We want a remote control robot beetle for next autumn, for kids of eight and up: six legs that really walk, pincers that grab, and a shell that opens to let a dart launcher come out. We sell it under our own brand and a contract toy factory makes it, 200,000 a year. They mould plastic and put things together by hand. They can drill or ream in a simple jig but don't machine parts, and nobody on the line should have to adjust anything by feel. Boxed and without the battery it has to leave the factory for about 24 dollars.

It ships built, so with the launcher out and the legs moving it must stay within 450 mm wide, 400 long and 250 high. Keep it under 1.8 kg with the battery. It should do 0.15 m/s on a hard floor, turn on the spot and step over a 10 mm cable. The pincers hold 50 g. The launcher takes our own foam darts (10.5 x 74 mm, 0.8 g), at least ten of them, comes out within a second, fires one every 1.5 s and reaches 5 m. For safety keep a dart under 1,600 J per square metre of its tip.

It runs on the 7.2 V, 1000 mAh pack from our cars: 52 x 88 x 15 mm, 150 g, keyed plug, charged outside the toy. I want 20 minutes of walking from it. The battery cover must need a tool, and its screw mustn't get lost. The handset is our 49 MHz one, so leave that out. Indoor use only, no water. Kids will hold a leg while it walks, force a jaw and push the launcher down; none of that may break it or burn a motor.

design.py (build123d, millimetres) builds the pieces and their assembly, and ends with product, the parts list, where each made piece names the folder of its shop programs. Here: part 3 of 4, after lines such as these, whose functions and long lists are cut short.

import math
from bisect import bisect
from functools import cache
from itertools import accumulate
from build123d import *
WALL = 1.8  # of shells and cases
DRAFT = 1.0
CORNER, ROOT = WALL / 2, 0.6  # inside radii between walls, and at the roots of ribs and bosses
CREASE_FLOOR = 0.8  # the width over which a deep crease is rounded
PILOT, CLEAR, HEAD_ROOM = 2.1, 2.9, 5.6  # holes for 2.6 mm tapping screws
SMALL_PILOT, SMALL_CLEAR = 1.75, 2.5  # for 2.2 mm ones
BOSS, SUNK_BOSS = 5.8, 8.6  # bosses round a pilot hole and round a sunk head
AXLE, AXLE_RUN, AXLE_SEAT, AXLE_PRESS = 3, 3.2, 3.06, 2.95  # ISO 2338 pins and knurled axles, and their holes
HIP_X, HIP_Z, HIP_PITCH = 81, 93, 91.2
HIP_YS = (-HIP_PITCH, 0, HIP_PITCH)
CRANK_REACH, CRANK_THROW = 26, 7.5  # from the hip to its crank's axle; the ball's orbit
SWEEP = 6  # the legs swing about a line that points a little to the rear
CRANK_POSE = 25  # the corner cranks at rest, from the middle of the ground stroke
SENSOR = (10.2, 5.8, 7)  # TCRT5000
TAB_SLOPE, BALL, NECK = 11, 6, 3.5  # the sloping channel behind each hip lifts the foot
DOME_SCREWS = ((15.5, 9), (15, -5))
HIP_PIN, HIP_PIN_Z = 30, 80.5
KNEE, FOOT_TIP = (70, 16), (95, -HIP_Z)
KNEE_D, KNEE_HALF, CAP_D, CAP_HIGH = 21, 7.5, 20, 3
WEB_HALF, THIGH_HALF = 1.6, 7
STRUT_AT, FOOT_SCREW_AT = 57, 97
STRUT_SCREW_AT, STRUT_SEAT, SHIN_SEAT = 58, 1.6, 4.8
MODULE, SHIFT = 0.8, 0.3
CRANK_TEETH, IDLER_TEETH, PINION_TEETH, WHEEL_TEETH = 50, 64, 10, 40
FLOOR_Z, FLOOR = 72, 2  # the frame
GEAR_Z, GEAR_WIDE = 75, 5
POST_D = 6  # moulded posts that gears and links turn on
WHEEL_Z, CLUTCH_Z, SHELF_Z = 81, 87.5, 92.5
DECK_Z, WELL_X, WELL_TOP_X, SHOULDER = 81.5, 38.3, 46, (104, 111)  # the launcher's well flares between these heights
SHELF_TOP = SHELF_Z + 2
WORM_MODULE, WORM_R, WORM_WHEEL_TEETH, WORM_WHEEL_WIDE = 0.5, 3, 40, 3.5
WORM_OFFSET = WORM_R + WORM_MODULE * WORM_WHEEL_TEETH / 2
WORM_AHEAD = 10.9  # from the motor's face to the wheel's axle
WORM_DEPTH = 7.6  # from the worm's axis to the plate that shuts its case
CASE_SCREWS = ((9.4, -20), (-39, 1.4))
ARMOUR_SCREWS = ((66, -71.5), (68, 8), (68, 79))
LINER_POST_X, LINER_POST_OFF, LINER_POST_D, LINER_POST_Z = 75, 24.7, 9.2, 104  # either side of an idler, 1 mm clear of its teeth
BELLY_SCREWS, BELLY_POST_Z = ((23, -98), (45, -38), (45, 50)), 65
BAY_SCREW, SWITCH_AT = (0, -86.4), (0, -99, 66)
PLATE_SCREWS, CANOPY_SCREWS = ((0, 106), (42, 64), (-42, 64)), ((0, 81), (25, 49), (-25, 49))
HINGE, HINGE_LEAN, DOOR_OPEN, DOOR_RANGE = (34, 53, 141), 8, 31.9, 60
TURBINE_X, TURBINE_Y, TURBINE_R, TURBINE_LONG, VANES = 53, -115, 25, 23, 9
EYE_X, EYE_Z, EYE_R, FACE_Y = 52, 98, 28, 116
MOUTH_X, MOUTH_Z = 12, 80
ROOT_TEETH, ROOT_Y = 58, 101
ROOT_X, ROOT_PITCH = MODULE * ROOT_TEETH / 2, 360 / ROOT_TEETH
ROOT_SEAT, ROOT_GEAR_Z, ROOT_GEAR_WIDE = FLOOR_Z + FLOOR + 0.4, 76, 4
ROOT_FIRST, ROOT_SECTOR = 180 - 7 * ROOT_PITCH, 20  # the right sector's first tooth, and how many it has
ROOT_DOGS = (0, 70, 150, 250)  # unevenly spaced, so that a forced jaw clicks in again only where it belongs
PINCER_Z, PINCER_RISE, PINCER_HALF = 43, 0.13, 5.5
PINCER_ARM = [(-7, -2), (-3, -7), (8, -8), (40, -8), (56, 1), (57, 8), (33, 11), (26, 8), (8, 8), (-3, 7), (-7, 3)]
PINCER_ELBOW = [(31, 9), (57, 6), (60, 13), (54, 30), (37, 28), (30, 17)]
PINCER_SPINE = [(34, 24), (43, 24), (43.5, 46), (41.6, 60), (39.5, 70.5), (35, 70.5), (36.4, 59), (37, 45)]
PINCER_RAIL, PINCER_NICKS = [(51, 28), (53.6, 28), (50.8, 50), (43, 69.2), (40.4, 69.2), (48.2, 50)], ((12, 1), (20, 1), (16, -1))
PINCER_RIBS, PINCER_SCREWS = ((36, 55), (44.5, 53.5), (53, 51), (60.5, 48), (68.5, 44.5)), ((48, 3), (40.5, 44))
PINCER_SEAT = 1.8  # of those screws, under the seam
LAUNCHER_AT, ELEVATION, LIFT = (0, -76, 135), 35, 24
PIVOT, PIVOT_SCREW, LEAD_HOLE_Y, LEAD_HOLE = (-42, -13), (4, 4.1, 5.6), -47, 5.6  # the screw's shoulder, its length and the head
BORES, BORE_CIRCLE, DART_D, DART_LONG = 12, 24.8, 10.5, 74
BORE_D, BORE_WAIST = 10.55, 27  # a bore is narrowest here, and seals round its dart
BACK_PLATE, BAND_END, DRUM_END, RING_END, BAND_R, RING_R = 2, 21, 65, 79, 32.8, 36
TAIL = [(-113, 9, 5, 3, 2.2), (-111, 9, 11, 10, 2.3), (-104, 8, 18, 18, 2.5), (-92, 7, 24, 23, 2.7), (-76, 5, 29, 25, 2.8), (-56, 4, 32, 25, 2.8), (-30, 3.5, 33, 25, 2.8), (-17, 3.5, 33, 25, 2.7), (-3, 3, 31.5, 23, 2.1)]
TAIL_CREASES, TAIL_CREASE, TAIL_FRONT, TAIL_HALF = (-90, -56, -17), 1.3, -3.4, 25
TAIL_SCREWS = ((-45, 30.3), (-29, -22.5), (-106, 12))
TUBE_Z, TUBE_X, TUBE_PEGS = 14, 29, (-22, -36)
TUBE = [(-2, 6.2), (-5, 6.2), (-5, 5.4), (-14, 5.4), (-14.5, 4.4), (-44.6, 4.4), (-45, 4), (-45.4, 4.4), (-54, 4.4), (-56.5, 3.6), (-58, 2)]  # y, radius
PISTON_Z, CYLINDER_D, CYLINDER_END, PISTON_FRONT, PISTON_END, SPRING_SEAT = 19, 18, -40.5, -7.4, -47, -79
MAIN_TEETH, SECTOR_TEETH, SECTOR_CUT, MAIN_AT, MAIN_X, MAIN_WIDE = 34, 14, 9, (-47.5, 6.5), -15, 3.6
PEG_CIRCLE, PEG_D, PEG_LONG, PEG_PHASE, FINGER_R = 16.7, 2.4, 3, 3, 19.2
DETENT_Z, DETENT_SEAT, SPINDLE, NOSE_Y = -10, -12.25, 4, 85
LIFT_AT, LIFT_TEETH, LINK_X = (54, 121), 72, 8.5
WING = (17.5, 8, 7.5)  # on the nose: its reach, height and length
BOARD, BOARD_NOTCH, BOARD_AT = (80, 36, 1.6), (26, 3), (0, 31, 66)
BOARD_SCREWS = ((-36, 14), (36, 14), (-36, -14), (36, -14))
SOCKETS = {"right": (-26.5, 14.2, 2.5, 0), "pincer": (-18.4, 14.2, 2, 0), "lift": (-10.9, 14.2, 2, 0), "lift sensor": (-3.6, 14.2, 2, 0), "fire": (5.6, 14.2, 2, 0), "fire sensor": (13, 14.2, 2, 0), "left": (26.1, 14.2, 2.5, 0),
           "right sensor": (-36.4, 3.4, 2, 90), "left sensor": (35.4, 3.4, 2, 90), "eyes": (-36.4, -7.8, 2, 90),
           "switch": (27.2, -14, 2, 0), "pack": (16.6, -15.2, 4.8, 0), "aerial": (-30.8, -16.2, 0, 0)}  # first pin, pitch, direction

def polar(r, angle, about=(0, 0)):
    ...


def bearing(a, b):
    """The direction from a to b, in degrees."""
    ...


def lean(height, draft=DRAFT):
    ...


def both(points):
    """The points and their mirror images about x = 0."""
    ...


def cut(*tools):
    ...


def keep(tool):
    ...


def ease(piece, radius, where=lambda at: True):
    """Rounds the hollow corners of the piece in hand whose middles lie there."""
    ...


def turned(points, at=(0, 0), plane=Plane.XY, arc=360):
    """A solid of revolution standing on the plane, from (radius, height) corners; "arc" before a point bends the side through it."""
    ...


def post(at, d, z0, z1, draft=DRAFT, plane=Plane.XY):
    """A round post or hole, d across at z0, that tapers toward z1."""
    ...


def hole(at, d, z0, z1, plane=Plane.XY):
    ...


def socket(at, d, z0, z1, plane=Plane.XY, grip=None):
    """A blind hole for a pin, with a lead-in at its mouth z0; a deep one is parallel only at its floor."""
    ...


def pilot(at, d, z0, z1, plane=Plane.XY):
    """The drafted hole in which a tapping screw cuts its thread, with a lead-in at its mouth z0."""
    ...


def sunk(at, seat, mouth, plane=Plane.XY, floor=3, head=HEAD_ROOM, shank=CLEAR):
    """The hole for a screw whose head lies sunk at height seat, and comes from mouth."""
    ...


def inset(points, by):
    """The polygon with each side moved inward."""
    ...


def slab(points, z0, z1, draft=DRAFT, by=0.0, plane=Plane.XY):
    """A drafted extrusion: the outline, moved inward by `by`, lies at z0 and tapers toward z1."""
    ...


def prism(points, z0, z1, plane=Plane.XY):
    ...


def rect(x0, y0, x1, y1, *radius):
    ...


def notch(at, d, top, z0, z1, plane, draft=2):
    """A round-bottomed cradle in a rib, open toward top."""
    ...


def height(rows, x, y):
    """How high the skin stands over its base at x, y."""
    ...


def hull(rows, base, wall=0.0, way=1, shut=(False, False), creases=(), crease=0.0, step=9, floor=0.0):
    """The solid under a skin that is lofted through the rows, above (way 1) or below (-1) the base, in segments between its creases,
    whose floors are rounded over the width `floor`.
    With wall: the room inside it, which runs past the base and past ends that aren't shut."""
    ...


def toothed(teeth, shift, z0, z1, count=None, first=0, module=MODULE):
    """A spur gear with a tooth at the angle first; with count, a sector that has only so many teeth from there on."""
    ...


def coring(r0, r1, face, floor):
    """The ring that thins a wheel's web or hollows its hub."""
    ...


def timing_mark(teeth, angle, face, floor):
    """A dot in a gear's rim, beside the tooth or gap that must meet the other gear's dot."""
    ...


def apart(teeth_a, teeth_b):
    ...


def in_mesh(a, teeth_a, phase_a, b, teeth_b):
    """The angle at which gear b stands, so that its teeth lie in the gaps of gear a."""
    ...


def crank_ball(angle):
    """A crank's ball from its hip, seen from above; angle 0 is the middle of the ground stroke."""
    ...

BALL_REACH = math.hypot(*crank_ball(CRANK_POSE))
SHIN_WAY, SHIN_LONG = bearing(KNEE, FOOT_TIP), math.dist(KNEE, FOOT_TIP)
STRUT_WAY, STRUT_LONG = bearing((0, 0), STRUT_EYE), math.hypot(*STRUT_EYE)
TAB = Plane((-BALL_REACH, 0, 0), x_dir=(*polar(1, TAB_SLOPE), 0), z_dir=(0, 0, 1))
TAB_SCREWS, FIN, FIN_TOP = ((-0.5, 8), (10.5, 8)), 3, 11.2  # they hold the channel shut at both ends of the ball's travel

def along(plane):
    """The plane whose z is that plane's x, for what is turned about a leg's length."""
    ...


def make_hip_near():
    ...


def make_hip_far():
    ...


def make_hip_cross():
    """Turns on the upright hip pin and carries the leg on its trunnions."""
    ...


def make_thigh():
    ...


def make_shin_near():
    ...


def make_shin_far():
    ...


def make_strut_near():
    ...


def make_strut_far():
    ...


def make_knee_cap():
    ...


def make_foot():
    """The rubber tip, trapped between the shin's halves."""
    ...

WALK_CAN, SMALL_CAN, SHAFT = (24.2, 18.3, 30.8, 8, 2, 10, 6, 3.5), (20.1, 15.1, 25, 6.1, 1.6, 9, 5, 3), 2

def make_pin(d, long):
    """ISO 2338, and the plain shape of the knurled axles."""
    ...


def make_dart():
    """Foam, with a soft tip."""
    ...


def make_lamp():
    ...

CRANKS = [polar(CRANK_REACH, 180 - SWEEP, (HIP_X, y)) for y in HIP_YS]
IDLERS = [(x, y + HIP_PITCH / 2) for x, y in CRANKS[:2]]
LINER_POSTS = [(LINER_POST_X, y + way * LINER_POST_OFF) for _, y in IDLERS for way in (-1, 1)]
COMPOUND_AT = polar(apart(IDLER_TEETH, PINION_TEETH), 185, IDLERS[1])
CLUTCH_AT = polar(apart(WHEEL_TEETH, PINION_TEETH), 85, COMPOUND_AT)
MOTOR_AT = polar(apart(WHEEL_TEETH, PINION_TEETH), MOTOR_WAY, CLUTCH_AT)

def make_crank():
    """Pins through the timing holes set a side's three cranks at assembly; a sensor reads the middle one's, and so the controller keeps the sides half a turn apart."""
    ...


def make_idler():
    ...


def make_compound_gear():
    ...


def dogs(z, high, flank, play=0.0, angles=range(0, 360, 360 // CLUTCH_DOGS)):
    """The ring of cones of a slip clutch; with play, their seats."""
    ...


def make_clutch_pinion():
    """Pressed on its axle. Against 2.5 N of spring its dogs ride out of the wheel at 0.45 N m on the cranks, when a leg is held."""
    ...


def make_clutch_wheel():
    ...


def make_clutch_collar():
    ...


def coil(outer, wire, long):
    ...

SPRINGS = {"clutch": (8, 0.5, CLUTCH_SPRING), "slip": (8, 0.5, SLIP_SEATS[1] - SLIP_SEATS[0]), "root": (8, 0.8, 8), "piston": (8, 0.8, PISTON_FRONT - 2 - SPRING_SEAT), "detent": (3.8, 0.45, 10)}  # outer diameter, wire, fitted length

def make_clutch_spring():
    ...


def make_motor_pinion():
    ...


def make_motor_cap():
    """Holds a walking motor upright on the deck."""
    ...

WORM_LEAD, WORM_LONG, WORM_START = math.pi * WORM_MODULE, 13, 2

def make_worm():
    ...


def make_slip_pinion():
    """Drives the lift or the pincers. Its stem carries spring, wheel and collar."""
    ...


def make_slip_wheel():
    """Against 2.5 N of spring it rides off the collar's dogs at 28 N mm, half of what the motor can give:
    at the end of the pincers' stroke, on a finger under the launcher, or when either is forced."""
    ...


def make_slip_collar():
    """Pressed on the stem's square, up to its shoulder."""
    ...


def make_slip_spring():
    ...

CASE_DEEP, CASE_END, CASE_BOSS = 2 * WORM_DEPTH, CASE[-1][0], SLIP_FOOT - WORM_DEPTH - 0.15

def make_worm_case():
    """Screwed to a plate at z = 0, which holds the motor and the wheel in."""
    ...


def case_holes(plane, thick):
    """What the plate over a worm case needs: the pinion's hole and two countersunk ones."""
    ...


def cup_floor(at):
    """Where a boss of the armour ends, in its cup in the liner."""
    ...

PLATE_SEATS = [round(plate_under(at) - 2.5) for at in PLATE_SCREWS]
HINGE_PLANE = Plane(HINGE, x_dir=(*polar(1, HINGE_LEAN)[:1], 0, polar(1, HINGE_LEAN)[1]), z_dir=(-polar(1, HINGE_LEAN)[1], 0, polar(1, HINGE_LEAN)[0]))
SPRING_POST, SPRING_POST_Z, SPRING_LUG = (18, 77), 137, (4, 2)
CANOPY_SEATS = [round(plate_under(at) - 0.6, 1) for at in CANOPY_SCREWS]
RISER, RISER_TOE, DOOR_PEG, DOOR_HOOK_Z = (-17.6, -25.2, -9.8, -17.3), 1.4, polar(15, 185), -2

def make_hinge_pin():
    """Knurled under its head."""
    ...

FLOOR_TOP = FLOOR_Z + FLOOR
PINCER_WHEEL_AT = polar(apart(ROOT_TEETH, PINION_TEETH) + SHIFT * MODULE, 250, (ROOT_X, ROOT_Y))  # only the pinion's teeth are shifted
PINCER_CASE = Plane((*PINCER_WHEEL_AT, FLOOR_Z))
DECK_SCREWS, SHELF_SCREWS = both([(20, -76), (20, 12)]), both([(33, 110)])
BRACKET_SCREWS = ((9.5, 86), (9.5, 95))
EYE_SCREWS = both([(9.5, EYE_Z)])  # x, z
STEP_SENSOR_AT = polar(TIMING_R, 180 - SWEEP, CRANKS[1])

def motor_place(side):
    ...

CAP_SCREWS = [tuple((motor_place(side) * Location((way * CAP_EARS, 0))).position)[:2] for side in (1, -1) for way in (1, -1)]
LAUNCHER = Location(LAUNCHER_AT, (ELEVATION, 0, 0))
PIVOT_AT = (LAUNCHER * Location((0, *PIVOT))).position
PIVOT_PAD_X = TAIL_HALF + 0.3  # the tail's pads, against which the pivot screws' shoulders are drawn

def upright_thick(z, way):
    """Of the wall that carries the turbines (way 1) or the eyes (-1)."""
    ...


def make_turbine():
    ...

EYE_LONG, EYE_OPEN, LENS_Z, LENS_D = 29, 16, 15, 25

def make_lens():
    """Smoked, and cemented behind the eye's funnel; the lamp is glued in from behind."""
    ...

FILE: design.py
def make_mouth_tube():
    """x is forward from the socket in the face, y is up."""
    with BuildPart() as tube:
        with BuildLine() as path:
            FilletPolyline((-7, 0), (9, 0), (9, -20), (0, -29.5), (-9, -29.5), radius=5.5)
        with BuildSketch(Plane(path.line @ 0, z_dir=path.line % 0)):
            Circle(2)
        sweep()
        add([hole((0, 0), 5.8, 0, 2, Plane.YZ), turned([(0, -6), (1.9, -6), (1.9, -7.55), (2.6, -7.55), (1.7, -9.2), (0, -9.2)], plane=Plane.YZ)])
        add(turned([(0, -5), (2.8, -5), (3.9, -6.5), (3.9, -17), (2.4, -22), (0, -22)], (-29.5, 0), Plane.YZ))
    return tube.part


# ================================================================ pincers
JAW = Plane((0, 0, PINCER_Z), x_dir=(1, 0, 0), z_dir=(0, -PINCER_RISE, 1))  # the jaws rise toward their tips
ROOT_TOP, ROOT_KEY, ROOT_SCREW_Z = FLOOR_Z - 0.3, (4.6, 6.4), 62
ROOT_STEM = ROOT_GEAR_Z + ROOT_GEAR_WIDE + SPRINGS["root"][2]


def jaw_slab(points, high, side, by=0.0, draft=22, low=0.0):
    """A drafted body on one side of the pincer's sloping seam."""
    return slab(points, side * low, side * high, draft, by, JAW)


def pincer_room(side, wall):
    return [jaw_slab(PINCER_ARM, PINCER_HALF - 1 - wall, side, wall), jaw_slab(PINCER_ELBOW, PINCER_HALF + 1.5 - wall, side, wall, 30)]


@cache
def pincer_half(side):
    """The upper (1) or lower (-1) half of the right pincer."""
    with BuildPart() as half:
        add(pincer_room(side, 0))
        add(jaw_slab(PINCER_SPINE, 4.2, side, draft=17))
        add([jaw_slab(rect(41 - (y > 50) * (y - 50) * 0.2, y - 1.4, x, y + 1.4), 3.4, side, draft=17) for y, x in PINCER_RIBS])
        add(jaw_slab(PINCER_RAIL, 2.2, side, draft=17))
        cut(*(jaw_slab(rect(x - 0.4, way * 7, x + 0.4, way * 10), 6, side, draft=-22, low=-0.1) for x, way in PINCER_NICKS))
        if side < 0:
            add(turned([(0, 8), (1.3, 8), (1.3, 15), (2.9, 15.5), (2.9, 22), (1.3, 22.5), (1.3, 27), (2.4, 28), (2.4, 31), (0, 31)], (0, 4.2), Plane(JAW.origin, x_dir=-JAW.y_dir, z_dir=(1, 0, 0))))
        add(post((0, 0), 10.4, PINCER_Z - 2, ROOT_TOP, 0.7) if side > 0 else post((0, 0), 11.5, PINCER_Z + 2, PINCER_Z - 7.5, 5))
        cut(*pincer_room(side, WALL))
        ease(half, ROOT, lambda at: any(abs(side * JAW.to_local_coords(at).Z - (PINCER_HALF + rise - WALL)) < 0.01 for rise in (-1, 1.5)))
        add(post((0, 0), 8.6, PINCER_Z - side * 2, PINCER_Z + side * 4, -DRAFT))
        for at in PINCER_SCREWS:
            x, y, z = JAW.from_local_coords((*at, 0))
            add(post((x, y), 6.4 if side < 0 else 5.4, z - side, z + side * 3.8, -DRAFT))
            cut(sunk((x, y), z - PINCER_SEAT, z - 9, floor=4, head=4.6, shank=SMALL_CLEAR) if side < 0 else hole((x, y), SMALL_PILOT, z - 2, z + 6))
        cut(jaw_slab(TEETH_TONGUE, 1.25, side, -0.1, 17, -0.5))
        add([post(at, 2.1, side * 1.3, 0, 9, JAW) for at in TEETH_PEGS])
        keep(prism(rect(-100, -100, 100, 100), 0, side * 60, JAW))
        cut(sunk((0, 0), ROOT_SCREW_Z, 30, head=5.3), slab(rect(-ROOT_KEY[0] / 2, -ROOT_KEY[1] / 2, ROOT_KEY[0] / 2, ROOT_KEY[1] / 2, 1.5), ROOT_TOP + 0.1, ROOT_SCREW_Z + WALL, 0.7, -0.12))
    return half.part


def make_pincer_top_right():
    return pincer_half(1)


def make_pincer_bottom_right():
    return pincer_half(-1)


def make_pincer_top_left():
    return mirror(pincer_half(1), Plane.YZ)


def make_pincer_bottom_left():
    return mirror(pincer_half(-1), Plane.YZ)


TEETH_TONGUE, TEETH_PEGS = [(30, 30.5), (40.4, 30.5), (40.6, 39), (36, 40), (36, 48.5), (40.6, 49), (38.8, 64), (30, 64)], ((38, 34.6), (38.2, 54))
TEETH_TIPS = [(30.2, 34), (31.2, 41), (31.4, 48), (31.2, 55), (29, 62.5)]


def make_teeth():
    """The toothed rubber edge of a jaw, clamped between its halves."""
    saw = [p for x, y in TEETH_TIPS for p in ((x + 3, y - 3), (x, y - 0.6), (x, y + 0.6))]
    with BuildPart() as teeth:
        add(slab([*saw, (32.8, 68.6), (34.9, 68.6), (36.1, 59), (36.7, 45), (34.6, 30.2)], 0, 2.4, 8))
        add(slab([(34, 30.5), *TEETH_TONGUE[1:7], (34, 64), (35, 47)], 0, 1.25, 17, 0.1))
        cut(*(hole(at, 2, -1, 3) for at in TEETH_PEGS))
        mirror(about=Plane.XY)
    return teeth.part


def make_root_shaft():
    """Keyed into a pincer. Against 21 N of spring its dogs let the sector go at 0.3 N m, when a jaw is forced past a stop.."""
    with BuildPart() as shaft:
        add([post((0, 0), 15.2, ROOT_GEAR_Z, ROOT_SEAT + 0.1), post((0, 0), 8, ROOT_SEAT + 0.1, ROOT_TOP, 0.7), post((0, 0), POST_D, ROOT_GEAR_Z, ROOT_STEM, 0.6), *dogs(ROOT_GEAR_Z, 0.7, 33, angles=ROOT_DOGS)])
        add(slab(rect(-ROOT_KEY[0] / 2, -ROOT_KEY[1] / 2, ROOT_KEY[0] / 2, ROOT_KEY[1] / 2, 1.5), ROOT_TOP + 0.1, ROOT_SCREW_Z + WALL, 0.7))
        cut(pilot((0, 0), PILOT, ROOT_SCREW_Z + WALL, ROOT_GEAR_Z), pilot((0, 0), PILOT, ROOT_STEM, ROOT_GEAR_Z))
    return shaft.part


def make_root_spring():
    return coil(*SPRINGS["root"])


def root_gear(first, count, mark):
    top = ROOT_GEAR_Z + ROOT_GEAR_WIDE
    with BuildPart() as gear:
        add(toothed(ROOT_TEETH, 0, ROOT_GEAR_Z, top, count, first))
        fan = [polar(40, first - ROOT_PITCH / 2 + k * count * ROOT_PITCH / 4) for k in range(5)]
        keep(prism([(0, 0), *fan], ROOT_GEAR_Z - 1, top + 1))
        cut(coring(7.8, 19.6, top + 0.01, ROOT_GEAR_Z + 2.2), timing_mark(ROOT_TEETH, mark, top + 0.01, top - 0.4))
        add([post((0, 0), 16.4, ROOT_GEAR_Z, top), post((0, 0), 12, top, SHELF_Z - 0.9)])  # the cup guides the spring, and the shelf ends its lift
        cut(post((0, 0), 8.4, top, SHELF_Z, -DRAFT))
        cut(post((0, 0), POST_D + 0.3, top + 0.1, ROOT_GEAR_Z - 0.1, 0.6), *dogs(ROOT_GEAR_Z, 0.7, 33, 0.06, ROOT_DOGS))
    return gear.part


def make_root_gear_right():
    """Driven by the slip pinion."""
    return root_gear(ROOT_FIRST, ROOT_SECTOR, 180)


def make_root_gear_left():
    return root_gear(-1.5 * ROOT_PITCH, 10, 0)


# ================================================================ launcher
# Round pieces stand on z, which is the barrel; the case's halves lie in the launcher's own frame.
BORE_ANGLES = [90 + 360 * k / BORES for k in range(BORES)]
DRUM_KEYS, KEY_SLOT = both([(14.5, 0)]), (3.7, 3.1)  # the back plate's rim centres it, and two pegs in radial slots line its rods up with the bores

INDEX_AT = polar(apart(MAIN_TEETH, MAIN_TEETH), math.degrees(math.asin(-MAIN_AT[1] / apart(MAIN_TEETH, MAIN_TEETH))), MAIN_AT)
FIRE_WHEEL_AT = polar(apart(MAIN_TEETH, PINION_TEETH), 217, MAIN_AT)
FIRE_MOTOR_WAY = -35
FIRE_SENSOR_R, FIRE_SENSOR_WAY, FIRE_SENSOR_X = 8, 255, MAIN_X + MAIN_WIDE + 1  # it faces the index gear
FIRE_SENSOR_AT = polar(FIRE_SENSOR_R, FIRE_SENSOR_WAY, INDEX_AT)
MAIN_ANGLE = 35 - (SECTOR_CUT - 1) * 360 / SECTOR_TEETH  # at rest the sector is about to pick the rack up
INDEX_ANGLE = -48 + (in_mesh(MAIN_AT, MAIN_TEETH, MAIN_ANGLE, INDEX_AT, MAIN_TEETH) + 48) % (360 / MAIN_TEETH)  # the finger turns the drum after the shot, while the piston rests
MAIN_MARK = round((bearing(MAIN_AT, INDEX_AT) - MAIN_ANGLE) * MAIN_TEETH / 360) * 360 / MAIN_TEETH  # the main gear's tooth that meets the index gear at rest
INDEX_MARK = 180 + 2 * bearing(MAIN_AT, INDEX_AT) - MAIN_ANGLE - MAIN_MARK - INDEX_ANGLE  # and the gap in which it lies
FIRE_DRIVE = Location(FIRE_WHEEL_AT, FIRE_MOTOR_WAY)  # in the plane of the case's seam
SEAM = Plane.YZ


def radial(angle, z=0.0):
    """The plane that faces out from the barrel at that angle, with its y along the barrel."""
    return Plane((0, 0, z), x_dir=(*polar(1, angle + 90), 0), z_dir=(*polar(1, angle), 0))


def make_drum():
    """Twelve barrels: six show as tubes, and six lie under grooved ribs."""
    with BuildPart() as drum:
        add([post(polar(BORE_CIRCLE, a), 15.2, BACK_PLATE, DRUM_END, 0.6) for a in BORE_ANGLES])
        add(turned([(BORE_CIRCLE + 1, BACK_PLATE), (BAND_R, BACK_PLATE), (BAND_R - 0.2, BAND_END), (BORE_CIRCLE + 1, BAND_END)]))
        add([post((0, 0), 2 * BORE_CIRCLE - 8, BACK_PLATE, BACK_PLATE + 2), post((0, 0), 9.2, BACK_PLATE + 1, DRUM_END, 0.7)])
        ease(drum, CORNER, lambda at: math.hypot(at.X, at.Y) < BORE_CIRCLE)
        add([slab(rect(BORE_CIRCLE + 6, -2, BAND_R - 0.1, 2), BAND_END - 1, DRUM_END - 4.2, 0.6, plane=Plane.XY.rotated((0, 0, a))) for a in BORE_ANGLES[::2]])  # a flat ridge along each tube
        for a in BORE_ANGLES[1::2]:
            flat = Plane.XY.rotated((0, 0, a))
            add([slab(rect(BORE_CIRCLE + 3, way * 3.4, BAND_R - 0.6, way * 5.6), BAND_END - 1, DRUM_END - 4.2, 0.6, plane=flat) for way in (1, -1)])
            add(slab(rect(BORE_CIRCLE + 3, -4, BAND_R - 0.5, 4), BAND_END - 1, BAND_END + 6, plane=flat).cut(notch((0, BAND_END + 5), 6.9, BAND_END + 8, 20, 40, radial(a))))
        for k, a in enumerate(BORE_ANGLES):
            half = 6.6 if k % 2 else 5.6
            add([slab(rect(-half, z - 2.1, half, z + 2.1), BAND_R - 1, BAND_R + 0.6, 35, plane=radial(a)) for z in (10, 16.2)])
            if k % 2 == 0:
                add(slab(rect(-2, 5.6, 2, BAND_END - 0.4), BAND_R - 1, BAND_R + 0.55, 35, plane=radial(a)))
        cut(*(post(polar(BORE_CIRCLE, a), BORE_D, BORE_WAIST, end, -0.55) for a in BORE_ANGLES for end in (BACK_PLATE - 0.1, DRUM_END + 0.1)))
        cut(post((0, 0), 6.2, BACK_PLATE - 0.1, DRUM_END - 6, 0.7), hole((0, 0), SPINDLE + 0.2, 0, DRUM_END + 1))
        cut(*(slab(rect(x - long / 2, -wide / 2, x + long / 2, wide / 2, 1.4), BACK_PLATE, BACK_PLATE + 3, 0.6) for x, _ in DRUM_KEYS for long, wide in [KEY_SLOT]))
    return drum.part


def make_back_plate():
    """Carries the rods that the darts sit on, and behind the pegs that turn the drum."""
    with BuildPart() as plate:
        add(turned([(0, 0), (BAND_R + 2.2, 0), (BAND_R + 2.1, 2), (BAND_R + 1.2, 6), (BAND_R + 0.12, 6), (BAND_R + 0.04, BACK_PLATE), (0, BACK_PLATE)]))
        add([prism([(-2.6, 0), (2.6, 0), (0.5, 5.4), (-0.5, 5.4)], BAND_R + 0.8, BAND_R + 3, radial(a + 15)) & post((0, 0), 2 * BAND_R + 5.2, 0, 6, 2) for a in BORE_ANGLES])
        add([post(polar(BORE_CIRCLE, a), 3.6, BACK_PLATE - 0.5, 36, 0.7) for a in BORE_ANGLES])
        add([turned([(0, 1), (AXLE / 2, 1), (AXLE / 2, BACK_PLATE + 2), (0.4, BACK_PLATE + 5), (0, BACK_PLATE + 5)], at) for at in DRUM_KEYS])
        add([post(polar(PEG_CIRCLE, a + PEG_PHASE), PEG_D, 0.5, -PEG_LONG) for a in BORE_ANGLES])
        cut(*(hole(polar(3, a + way, polar(BORE_CIRCLE, a)), 2.2, -1, BACK_PLATE + 0.01) for a in BORE_ANGLES for way in range(45, 360, 90)))  # air
        cut(*(post(polar(-DETENT_Z, a), 3.8, -0.01, 1.1, 50) for a in BORE_ANGLES), socket((0, 0), SPINDLE + 0.2, 0, 3))
    return plate.part


RING_INSIDE, RING_OVAL, RING_SLOTS = RING_R - 2.4, 71.8, (69.4, 75)


def ring_windows():
    """Ovals and pairs of slots in turn. Each is cut along x or y, so that four slides form them all"""
    outlines = [(a, rect(x - half, RING_OVAL - 5.8, x + half, RING_OVAL + 5.8, half - 0.2)) for x, half, angles in ((0, 5.7, (0, 180)), (16.5, 5, (90, 270)), (-16.5, 5, (90, 270))) for a in angles]
    outlines += [(a, rect(x - half, z - 1.6, x + half, z + 1.6)) for x, half, angles in ((0, 7, (90, 270)), (16.6, 5.9, (0, 180)), (-16.6, 5.9, (0, 180))) for a in angles for z in RING_SLOTS]
    return [slab(outline, RING_R + 0.5, 22, plane=radial(a)) for a, outline in outlines]


def make_muzzle_ring():
    """Its scalloped collar fits over the ends of the barrels."""
    barrels, foot, top = [polar(BORE_CIRCLE, a) for a in BORE_ANGLES], DRUM_END - 4, DRUM_END + 1.4
    with BuildPart() as ring:
        add([post(at, 17, DRUM_END + 0.3, foot) for at in barrels])
        add(turned([(BORE_CIRCLE, DRUM_END), (RING_R - 0.8, DRUM_END), (RING_R, DRUM_END + 0.6), (RING_R - 0.5, RING_END - 1), (RING_R - 1.3, RING_END), (RING_INSIDE, RING_END), (RING_INSIDE - 0.3, top), (BORE_CIRCLE, top)]))
        cut(*(post(at, 14.1, foot - 0.1, DRUM_END) for at in barrels))
        cut(post((0, 0), 2 * BORE_CIRCLE + 6, foot - 1, top + 1), *(hole(at, 12.2, foot, top + 0.01) for at in barrels))
        cut(*ring_windows())
    return ring.part


def tail_hull(wall=0.0):
    """The right half of the tail, `wall` inside its skin."""
    rows = [(y, -middle, half, high, n) for y, middle, half, high, n in TAIL]
    skin = hull(rows, 0, wall, shut=(True, False), creases=TAIL_CREASES, crease=TAIL_CREASE, step=4, floor=CREASE_FLOOR).rotate(Axis.Y, 90)
    return skin & slab(rect(-200, -100, TAIL_FRONT - wall, 100), -2, 30, 0.8, plane=SEAM)


def lug_outline(by):
    """The cylinder's lug, which holds the spindle and the detent; x across, y up."""
    return rect(-4 - by, DETENT_Z - 4 - by, 4 + by, 4 + by, 3.9 + by)


@cache
def tail_half(side):
    """Built on the right; the left half (side -1) takes the screw heads and the gear wheels' side."""
    within, outer = tail_hull(WALL / 2), 30
    drive = Plane(SEAM.location * FIRE_DRIVE)
    face, back = -WORM_AHEAD, -WORM_AHEAD - SMALL_CAN[2]
    hubs = {MAIN_AT: 3 if side > 0 else 0.2 - MAIN_X, INDEX_AT: 10.2 if side > 0 else 3.2 - MAIN_X, FIRE_WHEEL_AT: WORM_WHEEL_WIDE / 2 + 0.2 if side > 0 else 2 * WORM_DEPTH + 0.2}
    with BuildPart() as tail:
        add(tail_hull())
        cut(tail_hull(WALL))
        ease(tail, CORNER, lambda at: at.Y > TAIL_FRONT - 2 * WALL)
        inside = [post(at, 6, start, outer, -DRAFT, SEAM) for at, start in hubs.items()] + [post(PIVOT, 6.2, 14, outer, -DRAFT, SEAM)]
        inside += [post(at, BOSS - 0.2, 0, outer, -DRAFT, SEAM) if side > 0 else post(at, SUNK_BOSS - 0.8, 0, outer, -DRAFT, SEAM) for at in TAIL_SCREWS]
        inside += [slab(rect(SPRING_SEAT - 1.3, 12.5, SPRING_SEAT + 1.3, 40), 0, outer, -0.7, plane=SEAM)]
        inside += [slab(rect(CYLINDER_END - 1.5, 12 if side > 0 else 23, CYLINDER_END - 0.1, 40), 0, outer, -0.7, plane=SEAM)]
        inside += [slab(rect(x0, -WORM_OFFSET - 4.8, x0 + 1.3, -WORM_OFFSET + 4.8), 0, outer, -0.7, plane=drive) for x0 in (face + 0.2, back - 1.5)]
        inside += [slab(rect(back + 6, -WORM_OFFSET - 0.7, face - 5, -WORM_OFFSET + 0.7), SMALL_CAN[1] / 2 + 0.05, outer, -0.7, plane=drive)]
        inside += [slab(rect(TAIL_SCREWS[0][0] - 1.6, TAIL_SCREWS[0][1] - 2.4, CYLINDER_END - 0.6, 40), 0, outer, -0.7, plane=SEAM)]
        inside += [post((y, TUBE_Z), 5.6, 20.5, outer, -DRAFT, SEAM) for y in TUBE_PEGS]
        if side > 0:  # the sensor's ledge, and the rib that backs it
            y, z = FIRE_SENSOR_AT[0] - SENSOR[0] / 2, FIRE_SENSOR_AT[1] - SENSOR[1] / 2 - 0.12
            add([slab(rect(y, z - 1.4, y + SENSOR[0], z), FIRE_SENSOR_X, 1, -0.6, plane=SEAM), slab(rect(y, z - 1, y + 1.4, z + 2), FIRE_SENSOR_X + SENSOR[2], 1, -0.6, plane=SEAM)])
            inside += [slab(outline, 1, outer, -0.6, -lean(1 - start, 0.6), SEAM) for outline, start in ((rect(y, z - 1.4, y + SENSOR[0], z), FIRE_SENSOR_X), (rect(y, z - 1, y + 1.4, z + 2), FIRE_SENSOR_X + SENSOR[2]))]
        for feature in inside:
            add(feature & within)
        ease(tail, ROOT, lambda at: at.Z > PISTON_Z and (abs(at.Y - SPRING_SEAT) < 2 or abs(at.Y - CYLINDER_END) < 0.3))
        for pad in (post(PIVOT, 7.2, 15, PIVOT_PAD_X, plane=SEAM), *(post((y, TUBE_Z), 5.6, 18, TAIL_HALF, plane=SEAM) for y in TUBE_PEGS)):
            add(pad.cut(within))
        cut(hole((0, PISTON_Z), 13.4, -CYLINDER_END - 1, -CYLINDER_END + 3, Plane.XZ), hole((0, PISTON_Z), 8.6, -SPRING_SEAT - 5, -SPRING_SEAT, Plane.XZ))
        cut(prism(rect(CYLINDER_END - 3, 10, CYLINDER_END + 1, PISTON_Z), -1, 3.05, SEAM))
        cut(hole((0, BORE_CIRCLE), NOZZLE_SEAL[1] + 0.1, 1, 6, Plane.XZ), prism(lug_outline(0.08), 1, 6, Plane.XZ))
        cut(hole((-WORM_OFFSET, 0), SMALL_CAN[3] + 0.1, back - 3, face + 3, along(drive)))
        cut(*(socket(at, AXLE_SEAT, start, 21.3, SEAM, 6) for at, start in hubs.items()), pilot(PIVOT, PILOT, PIVOT_PAD_X, PIVOT_PAD_X - 9, SEAM), *(hole((y, TUBE_Z), AXLE + 0.1, 19, outer, SEAM) for y in TUBE_PEGS))
        cut(*(pilot(at, PILOT, 0, round(height(TAIL, *at[::-1])) - 4, SEAM) if side > 0 else sunk(at, 2, outer, SEAM, head=5.3) for at in TAIL_SCREWS))
        cut(hole((0, LEAD_HOLE_Y), LEAD_HOLE, -35, -12))  # for the leads of motor and sensor
        if side < 0:
            cut(finger_slot())
    return tail.part if side > 0 else mirror(tail.part, Plane.YZ)


def finger_slot():
    return prism(rect(-MAIN_X - 0.4, -12, 3.5 - MAIN_X, 12), 1, 6, Plane.XZ)


def make_tail_right():
    return tail_half(1)


def make_tail_left():
    return tail_half(-1)


def make_tail_tube():
    """Half round and hollow behind; z points out from the tail."""
    back, plan = TAIL_HALF - TUBE_X, [*((r, y) for y, r in TUBE), *((-r, y) for y, r in TUBE[::-1])]
    with BuildPart() as tube:
        add(turned([(0, TUBE[0][0]), *((r, y) for y, r in TUBE), (0, TUBE[-1][0])], plane=Plane((0, 0, 0), x_dir=(-1, 0, 0), z_dir=(0, 1, 0)), arc=180))
        add(slab(plan, 0, back))
        cut(notch((0, 0.2), 5.2, back - 1, 2, 56, Plane.XZ) & slab(rect(-4, -54.5, 4, -3.8), back - 1, 4, 2), slab(rect(-9, TUBE[0][0], 9, 5), 0, 8, -DRAFT))
        add([slab(rect(-3.1, y - 1.7, 3.1, y + 1.7), 3, back) for y in TUBE_PEGS] + [post((0, y), AXLE + 0.02, back + 0.5, back - 3.5, 0.6) for y in TUBE_PEGS])
    return tube.part


NOZZLE_FACE, NOZZLE_SEAL = -2, (8, 12)  # a foam washer 3 thick is squeezed by a third
SPINDLE_PRESS, SPINDLE_LONG, SQUARE, SQUARE_CORNER, SQUARE_LONG = SPINDLE - 0.03, 100, 3, 0.6, 3
CYLINDER_SEAT, NOSE_SEAT = (-0.3, NOSE_Y - SPINDLE_LONG), (DRUM_END + 0.1, NOSE_Y)  # mouth and floor; the spindle is pressed to both floors, and leaves the drum 0.4 of float


def square(by, z0, z1, draft=0):
    return slab(rect(-SQUARE / 2, -SQUARE / 2, SQUARE / 2, SQUARE / 2, SQUARE_CORNER), z0, z1, draft, -by)


def seat_end(mouth, floor):
    """Where the round part of a spindle's seat ends."""
    return floor - math.copysign(SQUARE_LONG - 0.8, floor - mouth)


def spindle_seat(mouth, floor, reamed):
    """Cored square, then reamed round to just above its floor."""
    end = seat_end(mouth, floor)
    return square(0.01, end, floor).fuse(socket((0, 0), SPINDLE_PRESS, mouth, end, grip=abs(end - mouth)) if reamed else square(0.01, end, mouth, -0.55))


def make_spindle():
    """Knurled near both ends."""
    with BuildPart() as spindle:
        add([make_pin(SPINDLE, SPINDLE_LONG - 2 * SQUARE_LONG).moved(Pos(0, 0, SQUARE_LONG)), square(0, 0, SPINDLE_LONG)])
    return spindle.part


def make_nozzle_seal():
    bore, outer = NOZZLE_SEAL
    with BuildPart() as seal:
        add(turned(rect(bore / 2, 0, outer / 2, -NOZZLE_FACE)))
    return seal.part


def make_cylinder(reamed=True):
    """Air cylinder with its nozzle, and the lug for spindle and detent."""
    front, axis, nozzle = TAIL_FRONT - WALL - 0.3, (0, PISTON_Z), (0, BORE_CIRCLE)
    with BuildPart() as cylinder:
        add(post(axis, CYLINDER_D + 3.7, front, CYLINDER_END, 0.6))
        add(post(nozzle, NOZZLE_SEAL[1], front, NOZZLE_FACE))
        add([slab(lug_outline(0), front, -0.3), slab(lug_outline(0), front, -17), slab(rect(-1.6, 3, 1.6, 9.4), front, -17)])
        cut(post(axis, CYLINDER_D - 0.3, PISTON_FRONT + 0.1, CYLINDER_END - 0.1, -0.55), post(nozzle, 5.2, PISTON_FRONT - 1, 0))
        cut(spindle_seat(*CYLINDER_SEAT, reamed), post((0, DETENT_Z), 4.1, DETENT_SEAT, 0, -0.6), slab(rect(-2.4, -6.2, 2.4, -3.8), -18, -2))
    return cylinder.part


RACK_Z = MAIN_AT[1] + MODULE * (SECTOR_TEETH / 2 + SHIFT) - PISTON_Z  # the rack's datum line, from the piston's axis
RACK_PITCH, RACK_FIRST = math.pi * MODULE, -44.8
PISTON_RING = PISTON_FRONT - 2.7


def make_piston():
    """Hollow for its spring, with the rack below. The ring floats in its groove and is the intake valve: on the way back it lies on the notched
    front land and air passes under it."""
    root, tip, half = RACK_Z + 1.25 * MODULE, RACK_Z - 0.9 * MODULE, lambda z: RACK_PITCH / 4 - 0.05 + (z - RACK_Z) * math.tan(math.radians(20))
    side, land, groove = Plane.ZY, CYLINDER_D / 2 - 0.35, CYLINDER_D / 2 - 3.1  # the ring is a little larger than the bore, and stands 0.5 off the groove's floor
    with BuildPart() as piston:
        add(turned([(0, PISTON_FRONT), (land - 0.4, PISTON_FRONT), (land, PISTON_FRONT - 0.4), (land, PISTON_RING + 1.6), (groove, PISTON_RING + 1.55), (groove, PISTON_RING - 1.55), (land, PISTON_RING - 1.6), (land, PISTON_RING - 2.65), (6.5, PISTON_RING - 2.7), (6.5, PISTON_END), (0, PISTON_END)]))
        cut(prism(rect(-8, -9, 8, root), PISTON_END - 1, PISTON_RING - 2.8))
        cut(*(prism(rect(way * (groove - 0.4), -1.5, way * CYLINDER_D, 1.5), PISTON_RING + 1, PISTON_FRONT + 1) for way in (1, -1)))  # intake notches
        teeth = [(RACK_FIRST + k * RACK_PITCH + way * half(z), z) for k in range(SECTOR_CUT) for z, way in ((root, -1), (tip, -1), (tip, 1), (root, 1))]
        add(prism([(teeth[0][0], root + 0.5), *teeth, (teeth[-1][0], root + 0.5)], -2.8, 2.8, side))
        cut(post((0, 0), 8.5, PISTON_FRONT - 2, PISTON_END - 1, -0.55))
    return piston.part


def make_piston_spring():
    return coil(*SPRINGS["piston"])


def make_detent_spring():
    return coil(*SPRINGS["detent"])


def make_main_gear():
    """Its sector draws the piston back and lets it fly."""
    sector = -MAIN_X - 2.8
    with BuildPart() as gear:
        add([toothed(MAIN_TEETH, -SHIFT, 0, MAIN_WIDE), post((0, 0), 13.5, MAIN_WIDE, sector - 0.3), toothed(SECTOR_TEETH, SHIFT, sector - 0.3, sector + 5.6, SECTOR_CUT)])
        cut(coring(3.1, 5, -0.01, sector - 2.2), socket((0, 0), AXLE_RUN, 0, sector + 7, grip=20), timing_mark(MAIN_TEETH, MAIN_MARK, -0.01, 0.4))
    return gear.part


INDEX_GATE = (5.6, 0)  # a pad on the finger keeps the gate's scar off the hub's thrust face


def make_index_gear():
    """Once a turn its finger moves the drum on by one peg."""
    with BuildPart() as gear:
        add([toothed(MAIN_TEETH, SHIFT, 0, MAIN_WIDE), post((0, 0), 6.2, MAIN_WIDE, 10 - MAIN_X), post((0, 0), 7, 0, -3)])
        add(slab([(2, -2), (FINGER_R - 4, -1.4), (FINGER_R, -0.5), (FINGER_R, 0.5), (FINGER_R - 4, 1.4), (2, 2)], 0, -2.5))
        add(post(INDEX_GATE, 2.6, -2, -3))
        cut(coring(3.6, 10.6, MAIN_WIDE + 0.01, 1.8), socket((0, 0), AXLE_RUN, 10 - MAIN_X, -4), hole(polar(FIRE_SENSOR_R, FIRE_SENSOR_WAY - INDEX_ANGLE), 4.6, -1, MAIN_WIDE + 1), timing_mark(MAIN_TEETH, INDEX_MARK, -0.01, 0.4))
    return gear.part


# ================================================================ lift
NOSE_UP = tuple((LAUNCHER * Location((0, NOSE_Y, 0))).position)[1:]
NOSE_DOWN = polar(math.dist(NOSE_UP, tuple(PIVOT_AT)[1:]), bearing(tuple(PIVOT_AT)[1:], NOSE_UP) - LIFT, tuple(PIVOT_AT)[1:])
LIFT_PAST = 15  # raised, the crank stands past its dead centre, so that a hand on the launcher slips the clutch
LIFT_FAR, LIFT_NEAR = math.dist(LIFT_AT, NOSE_UP), math.dist(LIFT_AT, NOSE_DOWN)
LIFT_THROW = (LIFT_FAR ** 2 - LIFT_NEAR ** 2) / (LIFT_NEAR + LIFT_FAR * math.cos(math.radians(LIFT_PAST))) / 2
LINK_LONG = LIFT_NEAR + LIFT_THROW
LIFT_UP, LIFT_DOWN = bearing(LIFT_AT, NOSE_UP) + LIFT_PAST, bearing(NOSE_DOWN, LIFT_AT)
CRANK_PIN = polar(LIFT_THROW, LIFT_UP, LIFT_AT)
LIFT_WHEEL_AT = polar(apart(LIFT_TEETH, PINION_TEETH), 0, LIFT_AT)
BRACKET_X, LIFT_GEAR_X, LINK_WIDE, SENSOR_R = -2.3, 1.3, 4, 15
SENSOR_AT = polar(SENSOR_R, 90, LIFT_AT)


def foot_top(x):
    return SHELF_TOP + 2 + lean(14 - x, 0.7)


def make_lift_bracket():
    """x is forward, y up, z across the robot."""
    x0, x1 = BRACKET_X, BRACKET_X + 2
    with BuildPart() as bracket:
        add(slab([(37, SHELF_TOP), (100, SHELF_TOP), (100, 135, 6), (66, 141, 4), (37, 141, 12)], x0, x1))
        add([post(LIFT_AT, 7.6, x0 + 1, LIFT_GEAR_X - 0.1), post(LIFT_AT, POST_D, LIFT_GEAR_X - 0.2, LIFT_GEAR_X + 4.55)])
        add(prism([(x0 + 1, SHELF_TOP), (14, SHELF_TOP), (14, foot_top(14)), (x0 + 1, foot_top(x0 + 1))], -81.5, -99, Plane.ZY))
        cut(hole(LIFT_AT, PILOT, x0 - 1, 10), *case_holes(Plane((*LIFT_WHEEL_AT, x0)), 2))
        cut(prism(inset(rect(SENSOR_AT[0] - SENSOR[0] / 2, SENSOR_AT[1] - SENSOR[1] / 2, SENSOR_AT[0] + SENSOR[0] / 2, SENSOR_AT[1] + SENSOR[1] / 2), -0.05), x0 - 1, x1 + 1))
        cut(*(hole((y, x), CLEAR, -SHELF_TOP - 5, -SHELF_TOP + 1, Plane.XZ) for x, y in BRACKET_SCREWS))
    return bracket.part


def make_lift_gear():
    """Its crank pin lies on +x; the sensor reads one hole at the top of the lift, and a pair at the bottom."""
    pin, seat = (LIFT_THROW, 0), LINK_X - LIFT_GEAR_X - 0.1
    with BuildPart() as gear:
        add(toothed(LIFT_TEETH, -SHIFT, 0, 4.4))
        cut(coring(POST_D / 2 + 2, MODULE * LIFT_TEETH / 2 - 3.2, -0.01, 2.4))
        add([post(pin, 7, 4.4, seat), post(pin, POST_D, seat, seat + LINK_WIDE + 0.2)])
        cut(post((0, 0), POST_D + 0.27, -0.5, 5), hole(pin, PILOT, 2, 15), *(hole(polar(SENSOR_R, 90 - end), 5, -1, 4.5) for end in (LIFT_UP, LIFT_DOWN, LIFT_DOWN + 30)))
    return gear.part


def make_link():
    with BuildPart() as link:
        add([slab(rect(0, -2.8, LINK_LONG, 2.8), 0, LINK_WIDE), *(post((x, 0), POST_D + 3.8, 0, LINK_WIDE) for x in (0, LINK_LONG))])
        cut(*(post((x, 0), POST_D + 0.25, -0.1, LINK_WIDE + 0.1) for x in (0, LINK_LONG)))
    return link.part


def make_nose(reamed=True):
    """Pressed on the spindle, it keeps the drum on and carries the link's pin, and the wing whose tips wedge the doors apart; z is the barrel, -y is up."""
    reach, high, long = WING
    with BuildPart() as nose:
        add(turned([(0, NOSE_SEAT[0]), (3.6, NOSE_SEAT[0]), (3.95, NOSE_Y), (3.85, NOSE_Y + 2), (2.8, NOSE_Y + 3), (0, NOSE_Y + 3)]))
        add([slab(rect(-reach, -high - 1.4, reach, -high + 1.4, 1.3), NOSE_Y, NOSE_Y + long), slab(rect(-2, -high, 2, 0), NOSE_Y, NOSE_Y + long)])
        add(turned([(0, 0), (3.5, 0), (3.5, LINK_X - 0.1), (POST_D / 2, LINK_X - 0.1), (POST_D / 2 - 0.05, LINK_X + LINK_WIDE + 0.1), (0, LINK_X + LINK_WIDE + 0.1)], (0, NOSE_Y), Plane.YZ))
        cut(spindle_seat(*NOSE_SEAT, reamed), pilot((0, NOSE_Y), PILOT, LINK_X + LINK_WIDE + 0.1, 3.5, Plane.YZ))
    return nose.part


# ================================================================ board and door springs
def make_board():
    with BuildPart() as board:
        with BuildSketch() as outline:
            Rectangle(*BOARD[:2])
            with Locations((0, (BOARD_NOTCH[1] - BOARD[1]) / 2)):
                Rectangle(*BOARD_NOTCH, mode=Mode.SUBTRACT)  # the wires go up here
            fillet(outline.vertices(), 1.5)
            with Locations(*BOARD_SCREWS):
                Circle(1.35, mode=Mode.SUBTRACT)
            x, y, pitch, _ = SOCKETS["pack"]
            with Locations((x, y), (x + pitch, y)):
                Circle(0.8, mode=Mode.SUBTRACT)  # for the pack's leads
        extrude(amount=BOARD[2])
    return board.part


def swung(plane, angle):
    """The turn about that plane's z."""
    return plane.location * Rot(0, 0, angle) * plane.location.inverse()


DOOR_HOOK = (swung(HINGE_PLANE, DOOR_OPEN) * HINGE_PLANE.location * Pos(*DOOR_PEG, DOOR_HOOK_Z)).position
PLATE_HOOK = Vector(*SPRING_POST, SPRING_POST_Z)
HOOK_WAY, HOOK = (PLATE_HOOK - DOOR_HOOK).normalized(), 1.45
SPRINGS["door"] = (4, 0.4, round((PLATE_HOOK - DOOR_HOOK).length - 2 * HOOK, 1))


def make_door_spring():
    return coil(*SPRINGS["door"])


# ================================================================ where the pieces stand
SIDES = {"right": 1, "left": -1}
OVER, BACK = Rot(180, 0, 0), Rot(0, 0, 180)


def stand(at, z, angle=0.0):
    return Location((*at, z), angle)


def flip(side, point):
    return (side * point[0], *point[1:])


def facing(origin, way):
    return Plane(origin, z_dir=way).location


# ---------------------------------------------------------------- legs: right rear, middle, front, then left
LEGS = [f"{side} {row}" for side in SIDES for row in ("rear", "middle", "front")]
HIPS = [stand((side * HIP_X, y), HIP_Z, 90 - (90 + SWEEP) * side) for side in SIDES.values() for y in HIP_YS]
CRANK_ANGLES = [CRANK_POSE + step for _ in SIDES for step in (0, 180, 0)]  # at rest it stands on its four corner legs
INTO_STEP = 180 - 2 * CRANK_POSE  # before it walks, the controller turns the left side on by this: a tripod, the corner legs of one side with the middle leg of the other
BALLS = [crank_ball(angle) for angle in CRANK_ANGLES]
CROSS_PLACES = [hip * Rot(0, 0, bearing(ball, (0, 0))) for hip, ball in zip(HIPS, BALLS)]
LIFTS = [math.degrees(math.asin(BALL_REACH * math.sin(math.radians(TAB_SLOPE)) / math.hypot(*ball))) - TAB_SLOPE for ball in BALLS]
LEG_PLACES = [cross * Plane.XZ.location * Rot(0, 0, lift) for cross, lift in zip(CROSS_PLACES, LIFTS)]
SHIN_PLACES = [leg * Location(KNEE, SHIN_WAY) for leg in LEG_PLACES]
STRUT_PLACES = [leg * Rot(0, 0, STRUT_WAY) for leg in LEG_PLACES]
CRANK_PLACES = [hip * stand((-CRANK_REACH, 0), GEAR_Z - HIP_Z, angle) for hip, angle in zip(HIPS, CRANK_ANGLES)]


def train(side):
    """Where the rear idler, front idler, compound gear, clutch and motor pinion of a side stand, with their teeth in mesh."""
    crank, rear, front, compound, clutch, motor = (flip(side, at) for at in (CRANKS[1], *IDLERS, COMPOUND_AT, CLUTCH_AT, MOTOR_AT))
    idlers = [in_mesh(crank, CRANK_TEETH, CRANK_POSE - side * SWEEP, at, IDLER_TEETH) for at in (rear, front)]
    first = in_mesh(front, IDLER_TEETH, idlers[1], compound, PINION_TEETH)
    second = in_mesh(compound, WHEEL_TEETH, first, clutch, PINION_TEETH)
    third = in_mesh(clutch, WHEEL_TEETH, second, motor, PINION_TEETH)
    return stand(rear, GEAR_Z, idlers[0]), stand(front, GEAR_Z, idlers[1]), stand(compound, GEAR_Z, first), stand(clutch, 0, second), stand(motor, CLUTCH_Z - 0.9, third)


TRAINS = [train(side) for side in SIDES.values()]
IDLER_PLACES = [place for t in TRAINS for place in t[:2]]
COMPOUND_PLACES, CLUTCH_PLACES, PINION_PLACES = ([t[k] for t in TRAINS] for k in (2, 3, 4))
CAP_PLACES = [motor_place(side) for side in SIDES.values()]

# ---------------------------------------------------------------- launcher
BARREL = LAUNCHER * Plane((0, 0, 0), x_dir=(-1, 0, 0), z_dir=(0, 1, 0)).location
CASE_SEAM = LAUNCHER * SEAM.location
MAIN_PLACE, INDEX_PLACE = CASE_SEAM * stand(MAIN_AT, MAIN_X, MAIN_ANGLE), CASE_SEAM * stand(INDEX_AT, MAIN_X, INDEX_ANGLE)
PISTON_PLACE = BARREL * Pos(0, PISTON_Z)
BALL_PLACE = BARREL * Pos(0, DETENT_Z, DETENT_SEAT + SPRINGS["detent"][2] + 1.2)
DART_START = BACK_PLATE + 0.02

# ---------------------------------------------------------------- worm drives: pincers, lift, fire
LIFT_PLANE = Plane.YZ.location
LIFT_CASE = LIFT_PLANE * stand(LIFT_WHEEL_AT, BRACKET_X)
CASE_PLACES = [PINCER_CASE.location, LIFT_CASE]
DRIVE_PLACES = [*(case * Pos(0, 0, -WORM_DEPTH) for case in CASE_PLACES), CASE_SEAM * FIRE_DRIVE]
WHEEL_ANGLES = [in_mesh((ROOT_X, ROOT_Y), ROOT_TEETH, 180, PINCER_WHEEL_AT, PINION_TEETH), in_mesh(LIFT_AT, LIFT_TEETH, LIFT_UP, LIFT_WHEEL_AT, PINION_TEETH),
                in_mesh(MAIN_AT, MAIN_TEETH, MAIN_ANGLE, FIRE_WHEEL_AT, PINION_TEETH) - FIRE_MOTOR_WAY]
*SLIP_PLACES, FIRE_WHEEL_PLACE = [drive * Rot(0, 0, angle) * way for drive, angle, way in zip(DRIVE_PLACES, WHEEL_ANGLES, (Pos(), Pos(), OVER))]
SMALL_MOTOR_PLACES = [drive * Plane.YZ.offset(-WORM_AHEAD).location * Pos(-WORM_OFFSET, 0) for drive in DRIVE_PLACES]
WORM_PLACES = [motor * stand((0, 0), WORM_START, -WORM_WHEEL_TEETH * angle) for motor, angle in zip(SMALL_MOTOR_PLACES, WHEEL_ANGLES)]
LIFT_GEAR_PLACE = LIFT_PLANE * stand(LIFT_AT, LIFT_GEAR_X, LIFT_UP)
LINK_PLACE = LIFT_PLANE * stand(CRANK_PIN, LINK_X, bearing(CRANK_PIN, NOSE_UP))
SENSOR_PLACES = {"lift": LIFT_PLANE * stand(SENSOR_AT, BRACKET_X + 2 - SENSOR[2]), "fire": CASE_SEAM * stand(FIRE_SENSOR_AT, FIRE_SENSOR_X + SENSOR[2]) * OVER,
                 **{name: stand(flip(side, STEP_SENSOR_AT), FLOOR_TOP - SENSOR[2], 90) for name, side in SIDES.items()}}

# ---------------------------------------------------------------- head, pincers, shell
ROOTS = [Pos(side * ROOT_X, ROOT_Y) for side in SIDES.values()]
FACE_PLACE = Plane((0, FACE_Y, EYE_Z), x_dir=(-1, 0, 0), z_dir=(0, 1, 0)).location
LENS_PLACES = [FACE_PLACE * Pos(-side * EYE_X, 0, LENS_Z) for side in SIDES.values()]
MOUTH_PLACES = [Plane((side * MOUTH_X, FACE_Y + 11, MOUTH_Z), x_dir=(0, 1, 0), z_dir=(1, 0, 0)).location for side in SIDES.values()]
TURBINE_PLACES = [Plane.XZ.location * Pos(side * TURBINE_X, HIP_Z, -TURBINE_Y) for side in SIDES.values()]
HINGES = [Plane(flip(side, HINGE), z_dir=flip(side, tuple(HINGE_PLANE.z_dir))) for side in SIDES.values()]
DOOR_PLACES = [swung(hinge, side * DOOR_OPEN) for hinge, side in zip(HINGES, SIDES.values())]
DOOR_SPRING_PLACES = [facing(flip(side, tuple(DOOR_HOOK + HOOK_WAY * HOOK)), flip(side, tuple(HOOK_WAY))) for side in SIDES.values()]
BOARD_PLACE = Pos(*BOARD_AT) * Rot(0, 180, 0)
SWITCH_PLACE = Pos(*SWITCH_AT) * OVER

# ---------------------------------------------------------------- screws and pins: by kind, then by what they hold
FASTENERS = {
    "Screw 2.6x8": {
        **{leg: [place * TAB.location * stand(at, FIN) for at in TAB_SCREWS] for leg, place in zip(LEGS, LEG_PLACES)},
        "deck": [stand(at, DECK_Z + WALL) for at in DECK_SCREWS] + [stand(at, SHELF_TOP) for at in SHELF_SCREWS],
        "caps": [stand(at, SHELF_TOP + 2) for at in CAP_SCREWS],
        "bracket": [stand(at, foot_top(at[0])) for at in BRACKET_SCREWS],
        "turbines": [place * OVER * Pos(0, 0, upright_thick(HIP_Z, 1)) for place in TURBINE_PLACES],
        "tail": [CASE_SEAM * stand(at, -2) * OVER for at in TAIL_SCREWS],
        "right armour": [stand(at, cup_floor(at) - 1.6) * OVER for at in ARMOUR_SCREWS],
        "left armour": [stand(flip(-1, at), cup_floor(at) - 1.6) * OVER for at in ARMOUR_SCREWS],
        "liners": [stand(at, LINER_POST_Z - WALL) * OVER for at in both(LINER_POSTS)],
        "board": [BOARD_PLACE * stand(at, BOARD[2]) for at in BOARD_SCREWS],
        "belly": [stand(at, BELLY_POST_Z - WALL) * OVER for at in both(BELLY_SCREWS)],
        "pods": [stand(at, FLOOR_Z - WALL) * OVER for at in both([(HIP_X, y) for y in HIP_YS])],
        "pincers": [root * Pos(0, 0, ROOT_SCREW_Z) * OVER for root in ROOTS]},
    "Screw 2.6x12": {
        **{leg: [*(place * stand(at, WEB_HALF + 2) for at in DOME_SCREWS), place * stand(KNEE, KNEE_HALF - 2)] for leg, place in zip(LEGS, LEG_PLACES)},
        "eyes": [FACE_PLACE * Pos(x, 0, -upright_thick(z, -1)) * OVER for x, z in EYE_SCREWS]},
    "Screw 2.2x10": {leg: [shin * stand((x, 0), SHIN_SEAT) for x in (STRUT_AT, FOOT_SCREW_AT)] for leg, shin in zip(LEGS, SHIN_PLACES)},
    "Screw 2.2x8": {
        "plate": [stand(at, z + 1.6) for at, z in zip(PLATE_SCREWS, PLATE_SEATS)],
        "canopy": [stand(at, z) * OVER for at, z in zip(CANOPY_SCREWS, CANOPY_SEATS)]},
    "Screw 2.2x6": {
        **{leg: [strut * stand((STRUT_SCREW_AT, 0), STRUT_SEAT)] for leg, strut in zip(LEGS, STRUT_PLACES)},
        **{f"{name} pincer": [root * Pos(flip(side, tuple(JAW.from_local_coords((*at, 0))))) * Pos(0, 0, -PINCER_SEAT) * OVER for at in PINCER_SCREWS] for (name, side), root in zip(SIDES.items(), ROOTS)}},
    "Flanged screw": {
        "gears": [stand(at, GEAR_Z + GEAR_WIDE + 0.15) for at in both(CRANKS + IDLERS)],
        "lift gear": [LIFT_PLANE * stand(LIFT_AT, LIFT_GEAR_X + 4.55)],
        "crank pin": [LINK_PLACE * Pos(0, 0, LINK_WIDE + 0.1)],
        **{f"{side} root": [root * Pos(0, 0, ROOT_STEM)] for side, root in zip(SIDES, ROOTS)},
        "nose": [LINK_PLACE * Pos(LINK_LONG, 0, LINK_WIDE + 0.1)]},
    "Countersunk screw": {name: [case * stand(at, FLOOR + 0.05) for at in CASE_SCREWS] for name, case in zip(("pincers", "lift"), CASE_PLACES)},
    "Pin 3x30": {"hips": [hip * Pos(0, 0, HIP_PIN_Z - HIP_Z) for hip in HIPS]},
    "Pin 3x22": {"compounds": [stand(at, FLOOR_Z - 2) for at in both([COMPOUND_AT])]},
    "Axle": {name: [case * Pos(0, 0, -CASE_DEEP - WALL)] for name, case in zip(("pincers", "lift"), CASE_PLACES)},
    "Shoulder screw": {"pivot": [facing((side * PIVOT_PAD_X, PIVOT_AT.Y, PIVOT_AT.Z), (side, 0, 0)) for side in SIDES.values()]},
    "Pin 3x40": {"tail": [CASE_SEAM * stand(at, -20) for at in (MAIN_AT, INDEX_AT, FIRE_WHEEL_AT)]}}


def places(kind):
    return [place for group in FASTENERS[kind].values() for place in group]


def holding(kind, *groups):
    """The names of the copies of that kind in those groups."""
    labels = [group for group, members in FASTENERS[kind].items() for _ in members]
    return [f"{kind}-{k}" for group in groups for k, label in enumerate(labels, 1) if label == group]


if __name__ == "__main__":
    hip_near, hip_far, hip_cross, thigh, shin_near, shin_far = make_hip_near(), make_hip_far(), make_hip_cross(), make_thigh(), make_shin_near(), make_shin_far()
    strut_near, strut_far, knee_cap, foot = make_strut_near(), make_strut_far(), make_knee_cap(), make_foot()
    crank, idler, compound_gear, motor_pinion, motor_cap = make_crank(), make_idler(), make_compound_gear(), make_motor_pinion(), make_motor_cap()
    clutch_pinion, clutch_wheel, clutch_collar, clutch_spring = make_clutch_pinion(), make_clutch_wheel(), make_clutch_collar(), make_clutch_spring()
    worm, worm_case, slip_pinion, slip_wheel, slip_collar, slip_spring = make_worm(), make_worm_case(), make_slip_pinion(), make_slip_wheel(), make_slip_collar(), make_slip_spring()
    turbine, lens, lamp, mouth_tube, teeth, tail_tube, dart = make_turbine(), make_lens(), make_lamp(), make_mouth_tube(), make_teeth(), make_tail_tube(), make_dart()
    hinge_pin, door_spring = make_hinge_pin(), make_door_spring()
